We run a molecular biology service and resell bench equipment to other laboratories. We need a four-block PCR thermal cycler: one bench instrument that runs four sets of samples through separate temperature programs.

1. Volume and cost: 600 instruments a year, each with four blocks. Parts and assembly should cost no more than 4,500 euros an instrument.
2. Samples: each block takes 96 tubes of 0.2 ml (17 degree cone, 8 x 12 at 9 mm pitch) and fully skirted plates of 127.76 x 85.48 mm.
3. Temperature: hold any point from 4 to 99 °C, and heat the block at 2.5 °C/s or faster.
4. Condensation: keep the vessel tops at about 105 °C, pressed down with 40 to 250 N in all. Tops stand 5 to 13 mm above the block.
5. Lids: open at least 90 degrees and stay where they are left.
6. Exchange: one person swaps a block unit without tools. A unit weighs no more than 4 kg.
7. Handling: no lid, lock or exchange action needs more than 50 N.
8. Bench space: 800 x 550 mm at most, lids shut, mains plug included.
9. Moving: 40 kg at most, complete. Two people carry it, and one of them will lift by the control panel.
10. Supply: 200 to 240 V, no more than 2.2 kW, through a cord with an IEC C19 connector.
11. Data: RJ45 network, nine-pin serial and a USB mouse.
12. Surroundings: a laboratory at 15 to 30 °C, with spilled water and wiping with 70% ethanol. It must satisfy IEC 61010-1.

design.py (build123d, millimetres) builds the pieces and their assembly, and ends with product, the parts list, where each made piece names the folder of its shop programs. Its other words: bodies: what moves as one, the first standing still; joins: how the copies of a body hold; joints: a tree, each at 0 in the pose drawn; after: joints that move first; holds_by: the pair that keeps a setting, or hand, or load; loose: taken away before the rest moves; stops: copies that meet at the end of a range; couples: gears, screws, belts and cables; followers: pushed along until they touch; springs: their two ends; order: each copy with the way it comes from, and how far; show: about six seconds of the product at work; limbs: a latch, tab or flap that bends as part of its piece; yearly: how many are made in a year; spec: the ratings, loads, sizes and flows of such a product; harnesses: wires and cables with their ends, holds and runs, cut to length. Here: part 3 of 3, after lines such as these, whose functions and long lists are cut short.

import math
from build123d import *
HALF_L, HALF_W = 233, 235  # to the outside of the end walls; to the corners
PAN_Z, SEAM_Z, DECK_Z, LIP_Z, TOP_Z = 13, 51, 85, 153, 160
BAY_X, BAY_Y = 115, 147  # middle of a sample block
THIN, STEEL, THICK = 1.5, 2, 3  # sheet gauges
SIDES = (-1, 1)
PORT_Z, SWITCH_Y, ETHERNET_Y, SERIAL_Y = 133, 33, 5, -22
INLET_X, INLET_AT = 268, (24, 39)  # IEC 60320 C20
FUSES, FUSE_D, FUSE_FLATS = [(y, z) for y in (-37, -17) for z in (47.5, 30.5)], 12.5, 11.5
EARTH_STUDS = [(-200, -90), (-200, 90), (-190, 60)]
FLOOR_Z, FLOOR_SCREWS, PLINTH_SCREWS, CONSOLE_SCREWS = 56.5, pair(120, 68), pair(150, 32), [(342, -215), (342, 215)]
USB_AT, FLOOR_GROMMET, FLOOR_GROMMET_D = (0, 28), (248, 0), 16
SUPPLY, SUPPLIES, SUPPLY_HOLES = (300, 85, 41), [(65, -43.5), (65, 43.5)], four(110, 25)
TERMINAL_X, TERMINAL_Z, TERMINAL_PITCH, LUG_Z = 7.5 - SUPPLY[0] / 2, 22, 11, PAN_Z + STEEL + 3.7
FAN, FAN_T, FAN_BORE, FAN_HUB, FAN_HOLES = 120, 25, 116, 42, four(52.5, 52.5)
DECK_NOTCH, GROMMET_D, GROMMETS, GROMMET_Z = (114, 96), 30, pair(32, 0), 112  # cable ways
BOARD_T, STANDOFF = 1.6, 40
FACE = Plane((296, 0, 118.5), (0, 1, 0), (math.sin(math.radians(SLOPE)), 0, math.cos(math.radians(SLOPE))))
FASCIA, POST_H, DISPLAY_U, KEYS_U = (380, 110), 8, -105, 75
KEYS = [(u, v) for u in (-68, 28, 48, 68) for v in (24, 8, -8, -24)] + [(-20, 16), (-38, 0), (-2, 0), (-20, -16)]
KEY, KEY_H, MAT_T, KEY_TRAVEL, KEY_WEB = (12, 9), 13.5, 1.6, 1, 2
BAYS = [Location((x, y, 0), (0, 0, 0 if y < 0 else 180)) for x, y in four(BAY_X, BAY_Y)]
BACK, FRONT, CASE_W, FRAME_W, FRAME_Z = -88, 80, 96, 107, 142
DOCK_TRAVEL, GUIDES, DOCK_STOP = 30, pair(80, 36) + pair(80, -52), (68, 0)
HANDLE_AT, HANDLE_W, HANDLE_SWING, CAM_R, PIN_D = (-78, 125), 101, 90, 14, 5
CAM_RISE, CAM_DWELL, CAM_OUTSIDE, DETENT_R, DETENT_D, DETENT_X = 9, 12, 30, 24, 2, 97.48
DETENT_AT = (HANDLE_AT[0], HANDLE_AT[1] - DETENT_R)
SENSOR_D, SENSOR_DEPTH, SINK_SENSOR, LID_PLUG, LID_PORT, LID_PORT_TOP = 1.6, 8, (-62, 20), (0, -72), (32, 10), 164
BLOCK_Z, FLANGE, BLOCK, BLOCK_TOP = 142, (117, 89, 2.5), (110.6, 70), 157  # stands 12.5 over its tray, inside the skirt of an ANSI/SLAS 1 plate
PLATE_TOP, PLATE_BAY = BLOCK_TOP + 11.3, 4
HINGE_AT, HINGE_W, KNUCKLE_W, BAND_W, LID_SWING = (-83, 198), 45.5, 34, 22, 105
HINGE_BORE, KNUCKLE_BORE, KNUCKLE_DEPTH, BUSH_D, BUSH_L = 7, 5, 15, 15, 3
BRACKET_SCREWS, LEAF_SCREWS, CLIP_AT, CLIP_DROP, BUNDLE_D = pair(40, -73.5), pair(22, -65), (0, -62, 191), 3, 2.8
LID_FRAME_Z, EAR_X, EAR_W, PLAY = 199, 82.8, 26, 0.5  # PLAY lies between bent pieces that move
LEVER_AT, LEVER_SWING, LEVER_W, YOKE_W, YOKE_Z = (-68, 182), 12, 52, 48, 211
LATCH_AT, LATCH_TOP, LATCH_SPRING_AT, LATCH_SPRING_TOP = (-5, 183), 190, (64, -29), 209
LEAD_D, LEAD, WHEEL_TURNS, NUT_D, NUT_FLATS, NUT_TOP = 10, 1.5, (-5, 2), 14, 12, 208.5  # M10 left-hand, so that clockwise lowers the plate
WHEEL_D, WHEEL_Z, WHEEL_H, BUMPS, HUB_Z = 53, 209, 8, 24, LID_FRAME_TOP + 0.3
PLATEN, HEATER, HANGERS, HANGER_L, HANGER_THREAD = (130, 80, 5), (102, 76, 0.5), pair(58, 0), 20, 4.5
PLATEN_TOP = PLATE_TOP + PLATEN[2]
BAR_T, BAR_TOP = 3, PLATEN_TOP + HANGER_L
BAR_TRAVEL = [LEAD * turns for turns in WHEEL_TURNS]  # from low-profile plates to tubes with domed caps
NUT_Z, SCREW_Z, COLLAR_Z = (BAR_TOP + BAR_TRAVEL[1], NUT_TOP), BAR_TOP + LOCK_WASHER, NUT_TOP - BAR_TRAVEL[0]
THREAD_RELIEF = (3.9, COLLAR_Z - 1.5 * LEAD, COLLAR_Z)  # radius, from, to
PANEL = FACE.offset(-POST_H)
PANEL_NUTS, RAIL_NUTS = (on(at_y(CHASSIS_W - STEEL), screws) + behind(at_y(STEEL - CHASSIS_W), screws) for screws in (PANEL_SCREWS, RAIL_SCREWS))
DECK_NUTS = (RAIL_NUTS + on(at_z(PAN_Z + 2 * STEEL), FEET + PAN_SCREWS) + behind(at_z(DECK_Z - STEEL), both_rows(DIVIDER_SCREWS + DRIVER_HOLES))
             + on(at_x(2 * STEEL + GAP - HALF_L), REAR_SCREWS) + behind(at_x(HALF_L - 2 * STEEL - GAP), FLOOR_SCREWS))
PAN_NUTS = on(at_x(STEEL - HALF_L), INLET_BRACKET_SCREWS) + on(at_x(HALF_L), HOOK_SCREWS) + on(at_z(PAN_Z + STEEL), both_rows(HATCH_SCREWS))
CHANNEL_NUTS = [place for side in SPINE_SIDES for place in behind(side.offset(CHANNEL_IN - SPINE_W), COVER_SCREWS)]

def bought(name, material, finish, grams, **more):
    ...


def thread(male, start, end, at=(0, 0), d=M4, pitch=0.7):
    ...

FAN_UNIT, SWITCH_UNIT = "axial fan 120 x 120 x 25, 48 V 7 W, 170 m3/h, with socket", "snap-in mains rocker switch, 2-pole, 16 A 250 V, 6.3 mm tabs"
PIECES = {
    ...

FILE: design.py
    "Disc spring stack": bought("disc springs 8 x 3.2 x 0.5, three nests of three on a washer, 1070 N", "spring steel", "blackened steel", 1.8),  # drawn as one ring
    "Cable clip": bought("self-adhesive nylon wire clip for a bundle of 3 mm", "pa66", "black plastic", 0.2),
    "Grommet": bought("rubber grommet for a 30 mm hole, 30 x 24, 2 mm panel", "rubber", "black rubber", 4.2, flexible=True),
    "Floor grommet": bought("rubber grommet for a 16 mm hole, 16 x 12, 1.5 mm panel", "rubber", "black rubber", 1.3, flexible=True),
    "Power supply": bought("enclosed power supply 48 V 1600 W, 33.5 A, 300 x 85 x 41", "aluminium", "aluminium", 1900, threads=[thread(False, 0, 5, at) for at in SUPPLY_HOLES]),
    "Fan frame": bought(FAN_UNIT, "pbt, glass-filled", "black plastic", 102), "Fan rotor": bought(FAN_UNIT, "pbt, glass-filled", "dark grey plastic", 70),
    "Mains switch": bought(SWITCH_UNIT, "pa66", "black plastic", 11), "Switch rocker": bought(SWITCH_UNIT, "pa66", "black plastic", 3.6),
    "Mains inlet": bought("IEC appliance inlet C20, 16 A, screwed, 6.3 mm tabs", "pa6", "black plastic", 22),
    "Cord connector": bought("moulded IEC C19 plug of the mains cord, 16 A 250 V", "pvc", "black plastic", 45),
    "Fuse holder": bought("snap-in panel fuse holder for a double-D hole, with fuse 5 x 20, T6.3 A 250 V, 4.8 mm tabs", "pbt", "black plastic", 8),
    "Ethernet socket": bought("snap-in RJ45 socket with serial device server, 3.3 V", "pbt", "dark grey plastic", 12),
    "Serial port": bought("D-sub 9 panel plug, solder cups", "steel", "chrome", 7),
    "USB socket": bought("snap-in USB-A panel socket with leads", "pbt", "black plastic", 6),
    "Display": bought("colour LCD module 4.7 inch, 320 x 240, SPI, 5 V 1 W", "glass", "#1b2a38 plastic", 130),
    "Docking plug": bought("blind-mate connector plug 2 x 8, 2.54 mm, right angle, board locks, 3 A a pin", "pbt", "black plastic", 8),
    "Docking socket": bought("floating blind-mate connector socket 2 x 8, 2.54 mm, right angle, 0.8 mm each way, board locks, 3 A a pin", "pbt", "black plastic", 7),
    "Peltier module": bought("Peltier module for thermal cycling 48 x 40 x 3.6, 12 V 8 A, 96 W, solder tabs", "ceramic", "white plastic", 30),
    "Graphite pad": bought("graphite thermal pad 48 x 82 x 0.2", "graphite", "dark grey plastic", 0.9),
    "Block thermistor": bought("NTC thermistor probe 10k, 1.5 x 10, insulated leads", "glass", "black plastic", 0.2),
    "Sink thermistor": bought("NTC thermistor probe 10k, 1.5 x 6", "glass", "black plastic", 0.1),
    "Thermal fuse": bought("thermal fuse 128 C, 10 A", "ceramic", "white plastic", 1),
    "Foil heater": bought("polyimide foil heater 48 V 40 W with thermistor, thermal fuse 128 C and leads", "polyimide", "#c8781e plastic", 8),
    "PCR plate": bought("96-well PCR plate, 0.2 ml, full skirt", "PP medical", "white plastic", 28, prop=True),
}
PIECES["Panel screw"]["finish"] = PIECES["Rear screw"]["finish"] = PIECES["Clamp bolt"]["finish"] = "stainless steel"
PIECES["Lead screw"]["threads"] = [thread(True, SCREW_Z, THREAD_RELIEF[1], d=LEAD_D, pitch=LEAD)]
PIECES["Lead nut"]["threads"] = [thread(False, *NUT_Z, d=LEAD_D, pitch=LEAD)]

# What moves as one in a bay, with the number of copies of each piece.
BAY_BODIES = {
    "module": {"Housing": 1, "Handle spacer": 2, "Wave washer": 2, "Handle screw": 2, "Handle nut": 2, "Detent nut": 1, "Detent plunger": 1,
               "Heat sink": 1, "Graphite pad": 4, "Peltier module": 4, "Sample block": 1, "Disc spring stack": 8, "Clamp bolt": 8,
               "Block thermistor": 1, "Block gasket": 1, "Board gasket": 1, "Module board": 1, "Docking plug": 1, "Sink thermistor": 1, "Thermal fuse": 1,
               "Top frame": 1, "Frame screw": 4, "Catch post": 2, "Sink screw": 2, "Hinge bracket": 1, "Bracket screw": 2, "Cable band": 1, "Wire bung": 1, "Hinge insert": 2},
    "handle": {"Handle": 1}, "detent": {"Detent ball": 1}, "fan": {"Fan rotor": 1},
    "lid": {"Hinge leaf": 1, "Hinge pin": 2, "Leaf screw": 2, "Cable clip": 1, "Lid frame": 1, "Lid shell": 1, "Shell screw": 4, "Latch screw": 2, "Latch nut": 2, "Latch spring": 1,
            "Pivot bush": 2, "Pivot screw": 2, "Pivot nut": 2},
    "lever": {"Lever yoke": 1, "Lever": 1, "Lever screw": 2}, "latch": {"Latch": 1, "Seat screw": 1, "Seat nut": 1},
    "wheel": {"Lead nut": 1, "Thumbwheel": 1, "Circlip": 1}, "bar": {"Pressure bar": 1, "Bar nut": 1, "Lock washer": 1, "Lead screw": 1, "Bar screw": 1, "Load spring": 2},
    "platen": {"Heated plate": 1, "Hanger screw": 2, "Foil heater": 1, "Lid insulation": 1},
}
IN_A_BAY = {name: count for body in BAY_BODIES.values() for name, count in body.items()}
UP, DOWN, FORE, AFT, NEAR, FAR = (0, 0, 1), (0, 0, -1), (1, 0, 0), (-1, 0, 0), (0, -1, 0), (0, 1, 0)


def every(name, last, first=1):
    return [f"{name}-{k}" for k in range(first, last + 1)]


def put(names, way=None, travel=40):
    step = {"put": [names] if isinstance(names, str) else names}
    return {**step, "from": way, "travel": travel} if way else step


def pressed_in(name, places):
    """One step for all the nuts that face the same way."""
    ways = [tuple(round(v) for v in Plane(place).z_dir) for place in places]
    return [put([f"{name}-{k}" for k, own in enumerate(ways, 1) if own == way], way, 10) for way in dict.fromkeys(ways)]


def group(name, *steps):
    return {"group": name, "steps": list(steps)}


def placed(place, *point):
    return [round(v, 3) for v in (place * Pos(*point)).position]


def bay_entries(n):
    """Bodies, joins, joints, springs and steps of assembly of the module in bay n."""
    bay = BAYS[n - 1]

    def all_of(name):
        return every(name, n * IN_A_BAY[name], (n - 1) * IN_A_BAY[name] + 1)

    def one(name, k=0):
        return all_of(name)[k]

    def at(*point):
        return placed(bay, *point)

    def way(*vector):
        return placed(Rot(*bay.orientation), *vector)

    def joint(name, kind, parent, point, axis, limits, **more):
        return {"name": f"{name} {n}", "type": kind, "on": f"{parent} {n}" if parent else "base", "moves": f"{name} {n}", "at": at(*point), "axis": way(*axis),
                **({"range": limits} if limits else {}), **more}

    def stop(name, value, first, second):
        return {"joint": f"{name} {n}", "at": value, "between": [one(first), one(second) if second in IN_A_BAY else second]}

    def fit(name, vector=None, travel=40):
        return put(all_of(name), vector and way(*vector), travel)

    def from_sides(name, travel=40):
        return [put(one(name, k), way(s, 0, 0), travel) for k, s in enumerate(SIDES)]

    def from_inside(name):
        return [{"put": [one(name, k)], "path": [way(-s * 4, 0, 0), way(0, 0, -40)]} for k, s in enumerate(SIDES)]

    def into_case(names, sideways):
        return {"put": names, "path": [way(sideways, 0, 0), way(0, 40, 0), way(0, 0, 70)]}

    lifted, (down, up) = {f"lever {n}": LEVER_SWING}, [360 * turns for turns in WHEEL_TURNS]
    joins = [(name, other, how) for how, other, names in (
        ("solder", "Module board", ["Peltier module", "Docking plug", "Block thermistor", "Sink thermistor", "Thermal fuse"]),
        ("glue", "Module board", ["Block gasket", "Board gasket"]), ("glue", "Sample block", ["Block thermistor", "Thermal fuse"]),
        ("press", "Hinge bracket", ["Hinge insert"]), ("press", "Hinge leaf", ["Hinge pin"]), ("press", "Housing", ["Detent nut"]), ("press", "Top frame", ["Wire bung"]),
        ("press", "Top frame", ["Catch post"]),  # the knurled posts are set in hot, so that the PPS flows and does not crack
        ("glue", "Hinge bracket", ["Cable band"]), ("press", "Pressure bar", ["Bar nut"]),
        ("glue", "Hinge leaf", ["Cable clip"]), ("glue", "Foil heater", ["Heated plate", "Lid insulation"])) for name in names]
    return {
        "bodies": [(f"{body} {n}", [copy for name in names for copy in all_of(name)]) for body, names in BAY_BODIES.items()],
        "joins": [[copy, one(other), how] for name, other, how in joins for copy in all_of(name)] + [[f"Docking socket-{n}", f"Driver board-{1 + n % 2}", "solder"]]
        + [[copy, one("Heat sink" if k < 2 else "Sample block"), "glue"] for k, copy in enumerate(all_of("Graphite pad"))],
        "joints": [
            joint("fan", "hinge", None, (0, 0, DECK_Z - 15), UP, None),
            joint("module", "slide", None, (0, 0, DECK_Z), NEAR, [0, DOCK_TRAVEL], after={f"handle {n}": HANDLE_SWING}),  # at the stop it lifts out of its keyholes
            joint("handle", "hinge", "module", (0, *HANDLE_AT), AFT, [0, HANDLE_SWING], holds_by=[one("Wave washer"), one("Handle")]),
            joint("detent", "slide", "module", (DETENT_X, *DETENT_AT), AFT, [0, 0.9]),
            joint("lid", "hinge", "module", (0, *HINGE_AT), FORE, [0, LID_SWING], after=lifted, holds_by=[one("Hinge insert"), one("Hinge pin")]),
            joint("lever", "hinge", "lid", (0, *LEVER_AT), FORE, [0, LEVER_SWING], holds_by="hand"),
            joint("latch", "hinge", "lid", (0, *LATCH_AT), AFT, [0, 18]),
            joint("wheel", "hinge", "lid", (0, 0, LID_FRAME_Z), UP, [down, up]),
            joint("bar", "slide", "lid", (0, 0, BAR_TOP), UP, BAR_TRAVEL),
            # The vessels push the plate up against its springs, and tilt it a little; nothing but they end this travel
            joint("platen", "slide", "bar", (0, 0, PLATEN_TOP), UP, [0, 7], holds_by="load", after={f"wheel {n}": down})],
        "couples": [{"follows": f"bar {n}", "drive": f"wheel {n}", "ratio": LEAD / 360, "between": [one("Lead screw"), one("Lead nut")], "left": True}],
        "stops": [
            stop("module", 0, "Housing", f"Guide screw-{4 * n}"), stop("module", DOCK_TRAVEL, "Housing", f"Stop screw-{n}"),
            stop("handle", 0, "Handle", "Housing"), stop("handle", HANDLE_SWING, "Handle", "Housing"),
            stop("lid", 0, "Lid shell", "Top frame"), stop("lid", LID_SWING, "Hinge leaf", "Hinge bracket"),
            stop("lever", 0, "Lever", "Lid shell"), stop("lever", LEVER_SWING, "Lever yoke", "Lid frame"),
            stop("wheel", down, "Lead screw", "Lead nut"), stop("wheel", up, "Pressure bar", "Lead nut"), stop("platen", 0, "Hanger screw", "Pressure bar")],
        "followers": [{"joint": f"latch {n}", "between": [one("Latch"), one("Lever yoke")], "toward": -1},
                      {"joint": f"detent {n}", "between": [one("Detent ball"), one("Handle")], "toward": -1},
                      {"joint": f"module {n}", "between": [one("Handle"), f"Divider pin-{(n + 1) // 2}"], "pushed": True}],
        "springs": [{"copy": one("Latch spring"), "from": [f"latch {n}", at(*LATCH_SPRING_AT, LATCH_TOP)], "to": [f"lid {n}", at(*LATCH_SPRING_AT, LATCH_SPRING_TOP)]}]
        + [{"copy": copy, "from": [f"platen {n}", at(*point, PLATEN_TOP)], "to": [f"bar {n}", at(*point, BAR_TOP - BAR_T)]} for copy, point in zip(all_of("Load spring"), HANGERS)],
        "order": [
            group(f"block module {n}",
                  fit("Sample block"), put(all_of("Graphite pad")[2:], DOWN),
                  group(f"board {n}", fit("Module board"), fit("Docking plug", DOWN), fit("Sink thermistor", DOWN), fit("Board gasket", DOWN), fit("Block gasket", UP)),
                  put(f"@board {n}", DOWN), *[fit(name, DOWN) for name in ("Peltier module", "Block thermistor", "Thermal fuse")],
                  group(f"sink {n}", fit("Heat sink"), put(all_of("Graphite pad")[:2], UP)),
                  put(f"@sink {n}", DOWN), fit("Disc spring stack", DOWN, 80), fit("Clamp bolt", DOWN, 80),
                  group(f"top {n}", fit("Top frame"), fit("Catch post", UP), fit("Hinge bracket", UP), fit("Bracket screw", DOWN)),
                  put(f"@top {n}", UP), fit("Sink screw", DOWN, 80),
                  group(f"case {n}", fit("Housing"), into_case(all_of("Detent nut"), -5),
                        *from_sides("Handle spacer"), *from_sides("Wave washer"), fit("Handle", NEAR, 50), *from_sides("Handle screw"),
                        *[into_case([one("Handle nut", k)], -5 * s) for k, s in enumerate(SIDES)], into_case([one("Detent plunger"), one("Detent ball")], -8)),
                  put(f"@case {n}", DOWN, 90), fit("Frame screw", DOWN, 80),
                  *[put("PCR plate-1", UP, 70)] * (n == PLATE_BAY),  # the user loads it later, under the open lid
                  group(f"heated lid {n}",
                        fit("Lid frame"), fit("Hinge leaf", NEAR), fit("Leaf screw", UP), fit("Cable clip", DOWN),
                        fit("Latch", DOWN), *from_sides("Latch screw"), *from_inside("Latch nut"), fit("Seat screw", UP), fit("Seat nut", DOWN), fit("Latch spring", UP),
                        fit("Lid shell", UP, 60), fit("Shell screw", DOWN, 60), fit("Lever yoke", NEAR, 70),
                        *[{"put": [one(name, k)], "path": [way(s * out, 0, 0), way(0, -40, 0)]} for name, out in (("Pivot bush", BUSH_L), ("Pivot screw", 11)) for k, s in enumerate(SIDES)],
                        *from_inside("Pivot nut"), fit("Lead nut", DOWN), fit("Thumbwheel", UP), fit("Circlip", UP), group(f"bar {n}", fit("Pressure bar"), fit("Bar nut", DOWN)),
                        group(f"inner lid {n}", fit("Heated plate"), *[fit(name, UP) for name in ("Foil heater", "Lid insulation", "Load spring")], put(f"@bar {n}", UP), fit("Hanger screw", UP)),
                        put(f"@inner lid {n}", DOWN), *[fit(name, UP) for name in ("Lock washer", "Lead screw", "Bar screw", "Lever")], fit("Lever screw", DOWN, 70)),
                  {"put": [f"@heated lid {n}"], "path": [way(0, -3.2, 0), way(0, 0, 3), way(0, 4, 5), way(0, 0, 60)]},
                  *[put([one("Hinge insert", k), one("Hinge pin", k)], way(s, 0, 0), 80) for k, s in enumerate(SIDES)],
                  {"put": all_of("Wire bung"), "path": [way(0, 0, 15), way(0, -40, 0)]}, fit("Cable band", NEAR)),
            {"put": [f"@block module {n}"], "path": [way(0, -DOCK_TRAVEL, 0), way(0, 0, 170)]}],  # it goes in with its handle raised
    }


def from_bays(key):
    return [entry for n in range(1, len(BAYS) + 1) for entry in bay_entries(n)[key]]


INWARD = tuple(-FACE.z_dir)
ORDER = [
    put("Pan-1"), *pressed_in("Pan nut", PAN_NUTS), put(every("Power supply", 2), UP, 150), put(every("Supply screw", 8), DOWN), put(every("Earth stud", 3), DOWN),
    put(every("Toothed washer", 3), UP, 150), put(every("Earth nut", 3), UP, 150),
    group("inlet", put("Inlet bracket-1"), put("Mains inlet-1", AFT), put(every("Inlet screw", 2), AFT), put(every("Inlet nut", 2), FORE, 50), put(every("Fuse holder", 4), AFT, 60)),
    put("@inlet", AFT), put(every("Bonding washer", 4, 3), AFT, 50), put(every("Inlet bracket screw", 2), AFT, 50),
    put(["Mains switch-1", "Switch rocker-1"], AFT, 80), put(every("Earth nut", 6, 4), UP, 150),
    put("Serial port-1", AFT, 60), put(every("Jack screw", 2), AFT, 60), put(every("Jack nut", 2), FORE, 10), put("Ethernet socket-1", AFT, 80),
    put("Plinth-1", FORE), {"put": every("Plinth screw", 2), "path": [[-30, 0, 0], [0, 0, 150]]},
    group("deck", put("Deck-1"), *pressed_in("Deck nut", DECK_NUTS), *pressed_in("Panel nut", PANEL_NUTS),
          *[put([f"Fan frame-{n}", f"Fan rotor-{n}"]) | {"path": [[0, 0, -5], [0, 25 if n < 3 else -25, 0], [0, 0, -80]]} for n in range(1, 5)],
          put(every("Fan screw", 16), UP), put(every("Guide screw", 16) + every("Stop screw", 4), UP), put(every("Guide nut", 16) + every("Stop nut", 4), DOWN, 40), put(every("Grommet", 2), UP),
          group("channel", put("Spine channel-1"), *pressed_in("Channel nut", CHANNEL_NUTS)), put("@channel", UP), put(every("Standoff", 12), UP, 90), put(every("Divider", 2), UP, 80),
          *[{"put": [f"Divider screw-{n}", f"Divider screw-{5 - n}"], "path": [[0, 0, 10], [s * 14, 0, 0], [0, 0, 80]]} for n, s in ((1, 1), (2, -1))],
          put(every("Divider pin", 2), FORE, 260), put(every("Divider cap", 2), UP)),
    put("@deck", UP, 160), put(every("Bonding washer", 2), DOWN), put(every("Pan screw", 2), DOWN), put(every("Foot", 4), DOWN), put(every("Foot screw", 4), DOWN), put(every("Foot pad", 4), DOWN),
    put(every("Fan hatch", 2), DOWN), put(every("Hatch washer", 6), DOWN), put(every("Hatch screw", 6), DOWN), put("Grommet-3", AFT, 10),
    *[step for n in (1, 2) for step in (group(f"driver {n}", put(f"Driver board-{n}"), put([f"Docking socket-{3 - n}", f"Docking socket-{5 - n}"], UP)), put(f"@driver {n}", UP, 60))],
    put(every("Driver screw", 12), UP),
    *[step for last, s in ((2, 1), (4, -1)) for step in ({"put": every("Lock pin", last, last - 1), "path": [[s * 30, 0, 0], [0, 0, 60]]}, put(every("Lock pin screw", last, last - 1), (-s, 0, 0), 60))],
    put("Console floor-1", FORE), put(every("Floor screw", 2), FORE, 140), put("Floor grommet-1", UP), put("USB socket-1", FORE, 140),
    put("Spine cover-1", UP), put(every("Cover screw", 3), NEAR), put(every("Cover screw", 6, 4), FAR), put(every("Seam gasket", 2), UP),
    group("console", put("Console-1"), put("Fascia-1", UP, 90), *[put(names, INWARD, 90) for names in ("Display-1", "Keypad-1", "Console board-1", every("Fascia screw", 10))]),
    put("@console", UP, 120), put(every("Console screw", 2), DOWN, 80), put(every("Hook screw", 2), AFT), put("Rear panel-1", AFT, 60), put(every("Rear screw", 4), AFT, 60),
    *[put(names, side) for n, side in ((1, NEAR), (2, FAR))
      for names in (f"Side rail-{n}", every("Rail screw", 2 * n, 2 * n - 1), f"Side panel-{n}", every("Panel screw", 2 * n, 2 * n - 1))],
    *from_bays("order"), put("Cord connector-1", AFT),
]


# ---------------------------------------------------------------- Wiring

def socket(board, ref):
    return {"board": board, "ref": ref}


def lugs(copy, by, out, **pins):
    middle = [sum(values) / len(pins) for values in zip(*pins.values())]
    return {"on": copy, "by": by, "at": middle, "out": out, "row": UP if "fork" in by else FAR, "pins": pins}


def lead(copy, at, out, by="lead", **more):
    return {"on": copy, "by": by, "at": at, "out": out, **more}


def taped(copy, at, along):
    return {"by": "tape", "on": copy, "at": at, "along": along}


def loom(name, after, first, second, run, wires, cover=None, **holds):
    """Wires of (net, size and colour, amps) from one end to another, pin to pin."""
    def pin(end, k):
        return list(end["pins"])[k] if "pins" in end else k + 1
    via = ["a", *run, "b"]
    return {"name": name, "after": after, "ends": {"a": first, "b": second}, "holds": holds, "runs": [{"via": via, "cover": cover} if cover else via],
            "wires": [[net, f"a.{pin(first, k)}", f"b.{pin(second, k)}", size, amps] for k, (net, size, amps) in enumerate(wires)]}


def signals(nets, size="AWG26", amps=0.3):
    return [(net, f"{size} {colour}", amps) for net, colour in zip(nets.split(), "red black white yellow green blue orange grey".split())]


def terminal(n, k):
    """Screw k of supply n: L, N, PE, -V, -V, +V, +V."""
    x, y = SUPPLIES[n - 1]
    return [x + TERMINAL_X, y + (k - 3) * TERMINAL_PITCH, PAN_Z + STEEL + TERMINAL_Z]


def fuse_tab(n, side):
    y, z = FUSES[n - 1]
    return lead(f"Fuse holder-{n}", [46 - INLET_X, y + 4 * side, z], FORE, "spade 4.8", row=UP)


def switch_tabs(z):
    return lugs("Mains switch-1", "spade 6.3", FORE, L=[26 - HALF_L, SWITCH_Y + 5.5, z], N=[26 - HALF_L, SWITCH_Y - 5.5, z])


def inlet_tab(u, v):
    return [29 - INLET_X, INLET_AT[0] + u, INLET_AT[1] + v]


def supply_wiring(n):
    y, s, driver = terminal(n, 1)[1], 3 - 2 * n, f"Driver board-{n}"
    return [
        {"name": f"Supply feed {n}", "after": "Mains switch-1",
         "ends": {"l": fuse_tab(2 * n - 1, -1), "n": fuse_tab(2 * n, -1), "pe": lead(f"Earth stud-{n}", [*EARTH_STUDS[n - 1], LUG_Z], FORE, "ring M4", row=UP),
                  "ps": lugs(f"Power supply-{n}", "fork M4", AFT, L=terminal(n, 0), N=terminal(n, 1), PE=terminal(n, 2))},
         "holds": {"tie": taped("Pan-1", [-140, y, PAN_Z + 5.5], FORE)}, "runs": [["l", 100, "tie", 62, "ps"], ["n", 90, "tie"], ["pe", (62, 98)[n - 1], "tie"]],
         "wires": [[f"L{n}", "l.1", "ps.L", LIVE, MAINS_AMPS / 2], [f"N{n}", "n.1", "ps.N", NEUTRAL, MAINS_AMPS / 2], ["PE", "pe.1", "ps.PE", EARTH]]},
        loom(f"48 V {n}", "@deck", lugs(f"Power supply-{n}", "fork M4", AFT, **{f"V{k}": terminal(n, k) for k in (6, 5, 4, 3)}) | {"after": "Mains switch-1"}, socket(driver, "J1"),
             [(270, 230)[n - 1], [-115, SUPPLIES[n - 1][1] + 16, 52], [-70, SUPPLIES[n - 1][1] / 2, 66], [32 * s, 0, 72], [32 * s, 0, 92]],  # long enough to pass the grommet before the deck is down
             [("+48V", "AWG16 red", 9)] * 2 + [("GND", "AWG16 black", 9)] * 2, "ties")]

def bay_wiring(n):
    bay = BAYS[n - 1]
    sx, sy = (math.copysign(1, v) for v in placed(bay, 0, 0, 0)[:2])
    corner, back = FAN / 2 * math.sqrt(0.5), (0, sy, 0)
    return [
        loom(f"Fan {n}", "@deck", lead(f"Fan frame-{n}", [sx * (BAY_X - corner), sy * (BAY_Y - corner), 71], (-sx, -sy, 0), "JST XH 2", row=UP, after="@channel"),
             socket(f"Driver board-{1 + n % 2}", "J3" if sx == sy else "J2"), [72, "tie", 125, [sx * 30, sy * 12, 75], [sx * 30, sy * 8, 88]],
             signals("FAN_FEED FAN", "AWG24", 0.15), tie=taped("Deck-1", [sx * 40, sy * 50, DECK_Z - 3.6], (0, -sy, 0)) | {"after": "@channel"}),
        loom(f"Lid heater {n}", f"Hinge pin-{2 * n}", lead(f"Foil heater-{n}", placed(bay, 0, -HEATER[1] / 2, PLATEN_TOP + 2.5), (0, sy, 0.6), row=FORE),
             socket(f"Module board-{n}", "J2") | {"fitted_in_place": True}, [42, "clip", 65, "bung", 16], signals("LID_FEED LID PLATEN GND", "AWG26 silicone", 0.85),
             clip={"by": f"Cable clip-{n}", "at": placed(bay, *CLIP_AT), "along": back},
             bung={"by": f"Wire bung-{n}", "at": placed(bay, *LID_PLUG, LID_PORT_TOP + 0.5), "along": DOWN, "after": f"Wire bung-{n}"})]


LIVE, NEUTRAL, EARTH = (f"1.5 mm2 {colour}" for colour in ("brown", "blue", "green-yellow"))
BUS, CONSOLE_BOARD, MAINS_AMPS = signals("BUS12 GND A B", "AWG24"), "Console board-1", 8.2
HARNESSES = [
    {"name": "Mains cord", "ends": {"plug": lead("Mains inlet-1", [-INLET_X - 61, *INLET_AT], AFT, "C19", drawn="Cord connector-1"),
                                    "wall": {"by": "open", "at": [-560, 50, 5], "out": FORE}}, "runs": [["plug", 245, "wall"]],
     "cables": [{"kind": "3x1.5 mains cable", "d": 9, "from": "plug", "to": "wall",
                 "cores": [["L", "1", "1", "brown", MAINS_AMPS], ["N", "2", "2", "blue", MAINS_AMPS], ["PE", "3", "3", "green-yellow", 0]]}]},
    loom("Earth lead", "Mains switch-1", lead("Mains inlet-1", inlet_tab(0, 4), FORE, "spade 6.3"), lead("Earth stud-3", [*EARTH_STUDS[2], LUG_Z], (1, -1, 0), "ring M4", row=UP),
         [75], [("PE", EARTH, 0)]),
    loom("Inlet leads", "Mains switch-1", lugs("Mains inlet-1", "spade 6.3", FORE, L=inlet_tab(6.5, -4), N=inlet_tab(-6.5, -4)), switch_tabs(PORT_Z - 10),
         [125, [-200, 10, 60], [-184, 25, 86]], [("L", LIVE, MAINS_AMPS), ("N", NEUTRAL, MAINS_AMPS)], "sleeve"),
    {"name": "Switched leads", "after": "Mains switch-1", "ends": {"sw": switch_tabs(PORT_Z), **{f"f{n}": fuse_tab(n, 1) for n in range(1, 5)}},
     "holds": {"fork": {"at": [-184, -20, 85], "along": DOWN}}, "runs": [{"via": ["sw", 85, "fork"], "cover": "sleeve"}, *[["fork", 55 if n % 2 else 75, f"f{n}"] for n in range(1, 5)]],
     "wires": [[f"{pole}_SW", f"sw.{pole}", f"f{n}.1", size, MAINS_AMPS / 2] for n, (pole, size) in enumerate([("L", LIVE), ("N", NEUTRAL)] * 2, 1)]},
    *supply_wiring(1), *supply_wiring(2), *[harness for n in range(1, len(BAYS) + 1) for harness in bay_wiring(n)],
    loom("Driver link", "Driver screw-12", socket("Driver board-1", "J5"), socket("Driver board-2", "J5"), [100, [20, 20, 148], [-20, -20, 148]], BUS),
    loom("Console bus", "USB socket-1", socket("Driver board-1", "J4"), socket(CONSOLE_BOARD, "J1"), [135, [HALF_L, -5, GROMMET_Z]], BUS),
    *[loom(name, "Grommet-3", port, socket(CONSOLE_BOARD, ref), [120, "rear", 145, "middle", 145, "front", 146, [HALF_L, 4, GROMMET_Z + dz]], signals(nets), "sleeve",
           **{hold: taped("Spine channel-1", [x, y, DECK_Z + 4.5], FORE) for hold, x in (("rear", -120), ("middle", 23), ("front", 166))})
      for name, port, ref, nets, y, dz in (
          ("Network lead", lead("Ethernet socket-1", [30 - HALF_L, ETHERNET_Y, PORT_Z], FORE, row=FAR), "J3", "+3V3 GND NET_TX NET_RX", 34, 4),
          ("Serial lead", lead("Serial port-1", [8 - HALF_L, SERIAL_Y, PORT_Z], FORE, "solder", row=FAR), "J4", "RXD TXD GND", -34, -4))],
    loom("Display lead", "Fascia screw-10", socket(CONSOLE_BOARD, "J2"), lead("Display-1", placed(PANEL.location, DISPLAY_U, 0, -BOARD_T - 6), INWARD, "JST PH 8", row=FAR),
         [125], signals("+5V GND SCK MOSI SELECT DATA RESET LIGHT", "AWG28")),
    loom("USB lead", "USB socket-1", lead("USB socket-1", [FLOOR_GROMMET[0], USB_AT[0], USB_AT[1] + 4.35], UP, row=FAR), socket(CONSOLE_BOARD, "J5"),
         [125, [*FLOOR_GROMMET, FLOOR_Z]], signals("VBUS DM DP GND"), "twisted"),
]

# ---------------------------------------------------------------- Ratings and handling

def act(name, joint, start, end, grip, at, by, curve):
    return {"act": name, "joint": joint, "from": start, "to": end, "grip": grip, "at": at, "hold": "Pan-1", "by": by, "curve": curve, "source": "worked"}


def in_use(*point):
    return placed(BAYS[PLATE_BAY - 1], *point)


LEVER_TIP, KEY_AT, KEY_SWING = in_use(0, 74, 203), KEYS[-1], round(math.degrees(math.asin(KEY_TRAVEL / 7)), 1)
ACTS = [
    act("mains switch", "switch", 0, 16, "Switch rocker-1", [-HALF_L - 5.5, SWITCH_Y, PORT_Z + 10], ["bought switch's toggle spring"], [[0, 2], [7, 7], [9, -2], [16, 0]]),
    act("thumbwheel back off", "wheel 4", 0, 360, "Thumbwheel-4", in_use(0, WHEEL_D / 2 + 1, WHEEL_Z + 4), [["Lead screw-4", "Lead nut-4"], "grease"], [[0, 6], [360, 5]]),
    act("lift lever", "lever 4", 0, LEVER_SWING, "Lever-4", LEVER_TIP, ["Latch spring-4"], [[0, 3.6], [LEVER_SWING, 6.4]]),
    act("open lid", "lid 4", 0, LID_SWING, "Lid shell-4", in_use(80, 62, 180), ["weight", "bought friction hinges"], [[0, 15], [45, 13.5], [90, 10], [LID_SWING, 8.5]]),
    act("plate in nest", "plate", 40, 0, "PCR plate-1", in_use(62, 0, PLATE_TOP - 3), [["PCR plate-1", "Sample block-4"]], [[40, -0.2], [1, -0.2], [0, 2]]),
    act("thumbwheel tighten", "wheel 4", 0, -420, "Thumbwheel-4", in_use(0, WHEEL_D / 2 + 1, WHEEL_Z + 4),
        ["Load spring-7", "Load spring-8", ["Lead screw-4", "Lead nut-4"], ["Heated plate-4", "PCR plate-1"]], [[0, 6], [-140, 20], [-160, 125], [-420, 155]]),  # the hooks' play goes first
    act("key press", "key", 0, KEY_SWING, "Keypad-1", placed(PANEL.location, KEYS_U + KEY_AT[0], KEY_AT[1], KEY_H), ["sloping silicone web that buckles"], [[0, 0], [3.5, 2], [7, 1.2], [KEY_SWING, 2.5]]),
    act("raise module handle", "handle 4", 0, HANDLE_SWING, "Handle-4", in_use(0, BACK - 5.5, 96), [["Wave washer-7", "Handle-4"], ["Detent ball-4", "Handle-4"], "contacts of the docking plug"],
        [[0, 13], [4, 7], [CAM_DWELL, 7], [20, 15], [80, 15], [87, 10], [HANDLE_SWING, 3]]),
    act("drawer", "module 4", 0, DOCK_TRAVEL, "Top frame-4", in_use(70, BACK + 2, 150), [["Housing-4", "Deck-1"], "contacts of the docking plug"], [[0, 25], [8, 22], [10, 10], [DOCK_TRAVEL, 10]]),
]

product = {
    "name": "Four-block PCR thermal cycler",
    "yearly": 600,
    "pieces": PIECES,
    "bodies": {"base": ["Pan-1"], "rocker": ["Switch rocker-1"], "plate": ["PCR plate-1"], **dict(from_bays("bodies"))},
    "joins": [
        *[[f"Foot pad-{n}", f"Foot-{n}", "glue"] for n in range(1, 5)], *[[copy, "Inlet bracket-1", "snap"] for copy in every("Fuse holder", 4)],
        *[join for n in (1, 2) for join in ([f"Divider pin-{n}", f"Divider-{n}", "press"], [f"Divider cap-{n}", f"Divider-{n}", "glue"])],
        *[[copy, "Deck-1", "press"] for copy in every("Deck nut", len(DECK_NUTS)) + every("Panel nut", 4)], *[[copy, "Pan-1", "press"] for copy in every("Pan nut", len(PAN_NUTS))],
        *[[copy, "Spine channel-1", "press"] for copy in every("Channel nut", len(CHANNEL_NUTS))], *[[copy, "Spine cover-1", "glue"] for copy in every("Seam gasket", 2)],
        ["Grommet-1", "Deck-1", "snap"], ["Grommet-2", "Deck-1", "snap"], ["Grommet-3", "Pan-1", "snap"], ["Floor grommet-1", "Console floor-1", "snap"],
        ["Mains switch-1", "Pan-1", "snap"], ["Ethernet socket-1", "Pan-1", "snap"], ["USB socket-1", "Plinth-1", "snap"],
        ["Cord connector-1", "Mains inlet-1", "press"],  # its contacts grip the pins, and it pulls out by hand
        ["Fascia-1", "Console-1", "glue"], *from_bays("joins")],
    "joints": [{"name": "switch", "type": "hinge", "on": "base", "moves": "rocker", "at": [-HALF_L - 1, SWITCH_Y, PORT_Z], "axis": FAR, "range": [0, 16],
                "holds_by": ["Mains switch-1", "Switch rocker-1"]}, *from_bays("joints"),
               {"name": "plate", "type": "slide", "on": f"module {PLATE_BAY}", "moves": "plate", "at": placed(BAYS[PLATE_BAY - 1], 0, 0, BLOCK_TOP), "axis": UP, "range": [0, 230],
                "loose": True, "after": {f"lever {PLATE_BAY}": LEVER_SWING, f"lid {PLATE_BAY}": LID_SWING}}],  # the wells guide only its first 10 mm
    "stops": from_bays("stops"), "couples": from_bays("couples"), "followers": from_bays("followers"), "springs": from_bays("springs"),
    "order": ORDER,
    "show": [
        {"move": {"wheel 1": 360, "wheel 4": 360}, "seconds": 0.6}, {"move": {"lever 1": LEVER_SWING, "lever 4": LEVER_SWING}, "seconds": 0.6}, {"move": {"lid 1": LID_SWING, "lid 4": LID_SWING}, "seconds": 1.2},
        {"move": {"plate": 90}, "seconds": 0.6}, {"move": {"plate": 0}, "seconds": 0.6}, {"move": {"lid 1": 0, "lid 4": 0}, "seconds": 1.2},
        {"move": {"lever 1": 0, "lever 4": 0}, "seconds": 0.5}, {"move": {"wheel 1": 0, "wheel 4": 0}, "seconds": 0.6},
        {"move": {"fan 1": 720, "fan 4": 720}, "light": True, "seconds": 0.8, "steady": True},
        {"move": {"handle 2": HANDLE_SWING}, "seconds": 0.6}, {"move": {"module 2": DOCK_TRAVEL}, "seconds": 0.7}],
    "limbs": [{"name": "key", "of": "Keypad-1", "box": [[KEY_AT[0] - 7, KEY_AT[1] - 5.5, 0], [KEY_AT[0] + 7, KEY_AT[1] + 5.5, KEY_H]],
               "at": [KEY_AT[0] - 7, KEY_AT[1], MAT_T + 0.7], "axis": FAR, "range": [0, KEY_SWING]}],
    "harnesses": HARNESSES,
    "spec": {"size": [684, 490, 237], "grams": 34000, "volts": 230, "watts": 1900, "hot": dict.fromkeys(every("Foil heater", 4), 105),
             "mates": [["Sample block-1", "tube 0.2 hole"], ["Sample block-1", "pitch 9"]],
             "wetted": ["PCR plate-1"], "meets": ["water", "ethanol"], "range_c": [0, 105],
             "work": [{"drive": "wheel 1", "by": "finger", "out": "bar 1", "travel": 10.5, "newtons": 90}],
             "loads": [{"on": "Sample block-1", "newtons": 100, "way": DOWN}, {"joint": "lever 1", "newtons": 50}, {"joint": "lid 1", "newtons": 100}, {"joint": "handle 1", "newtons": 100}],
             "acts": ACTS},
}
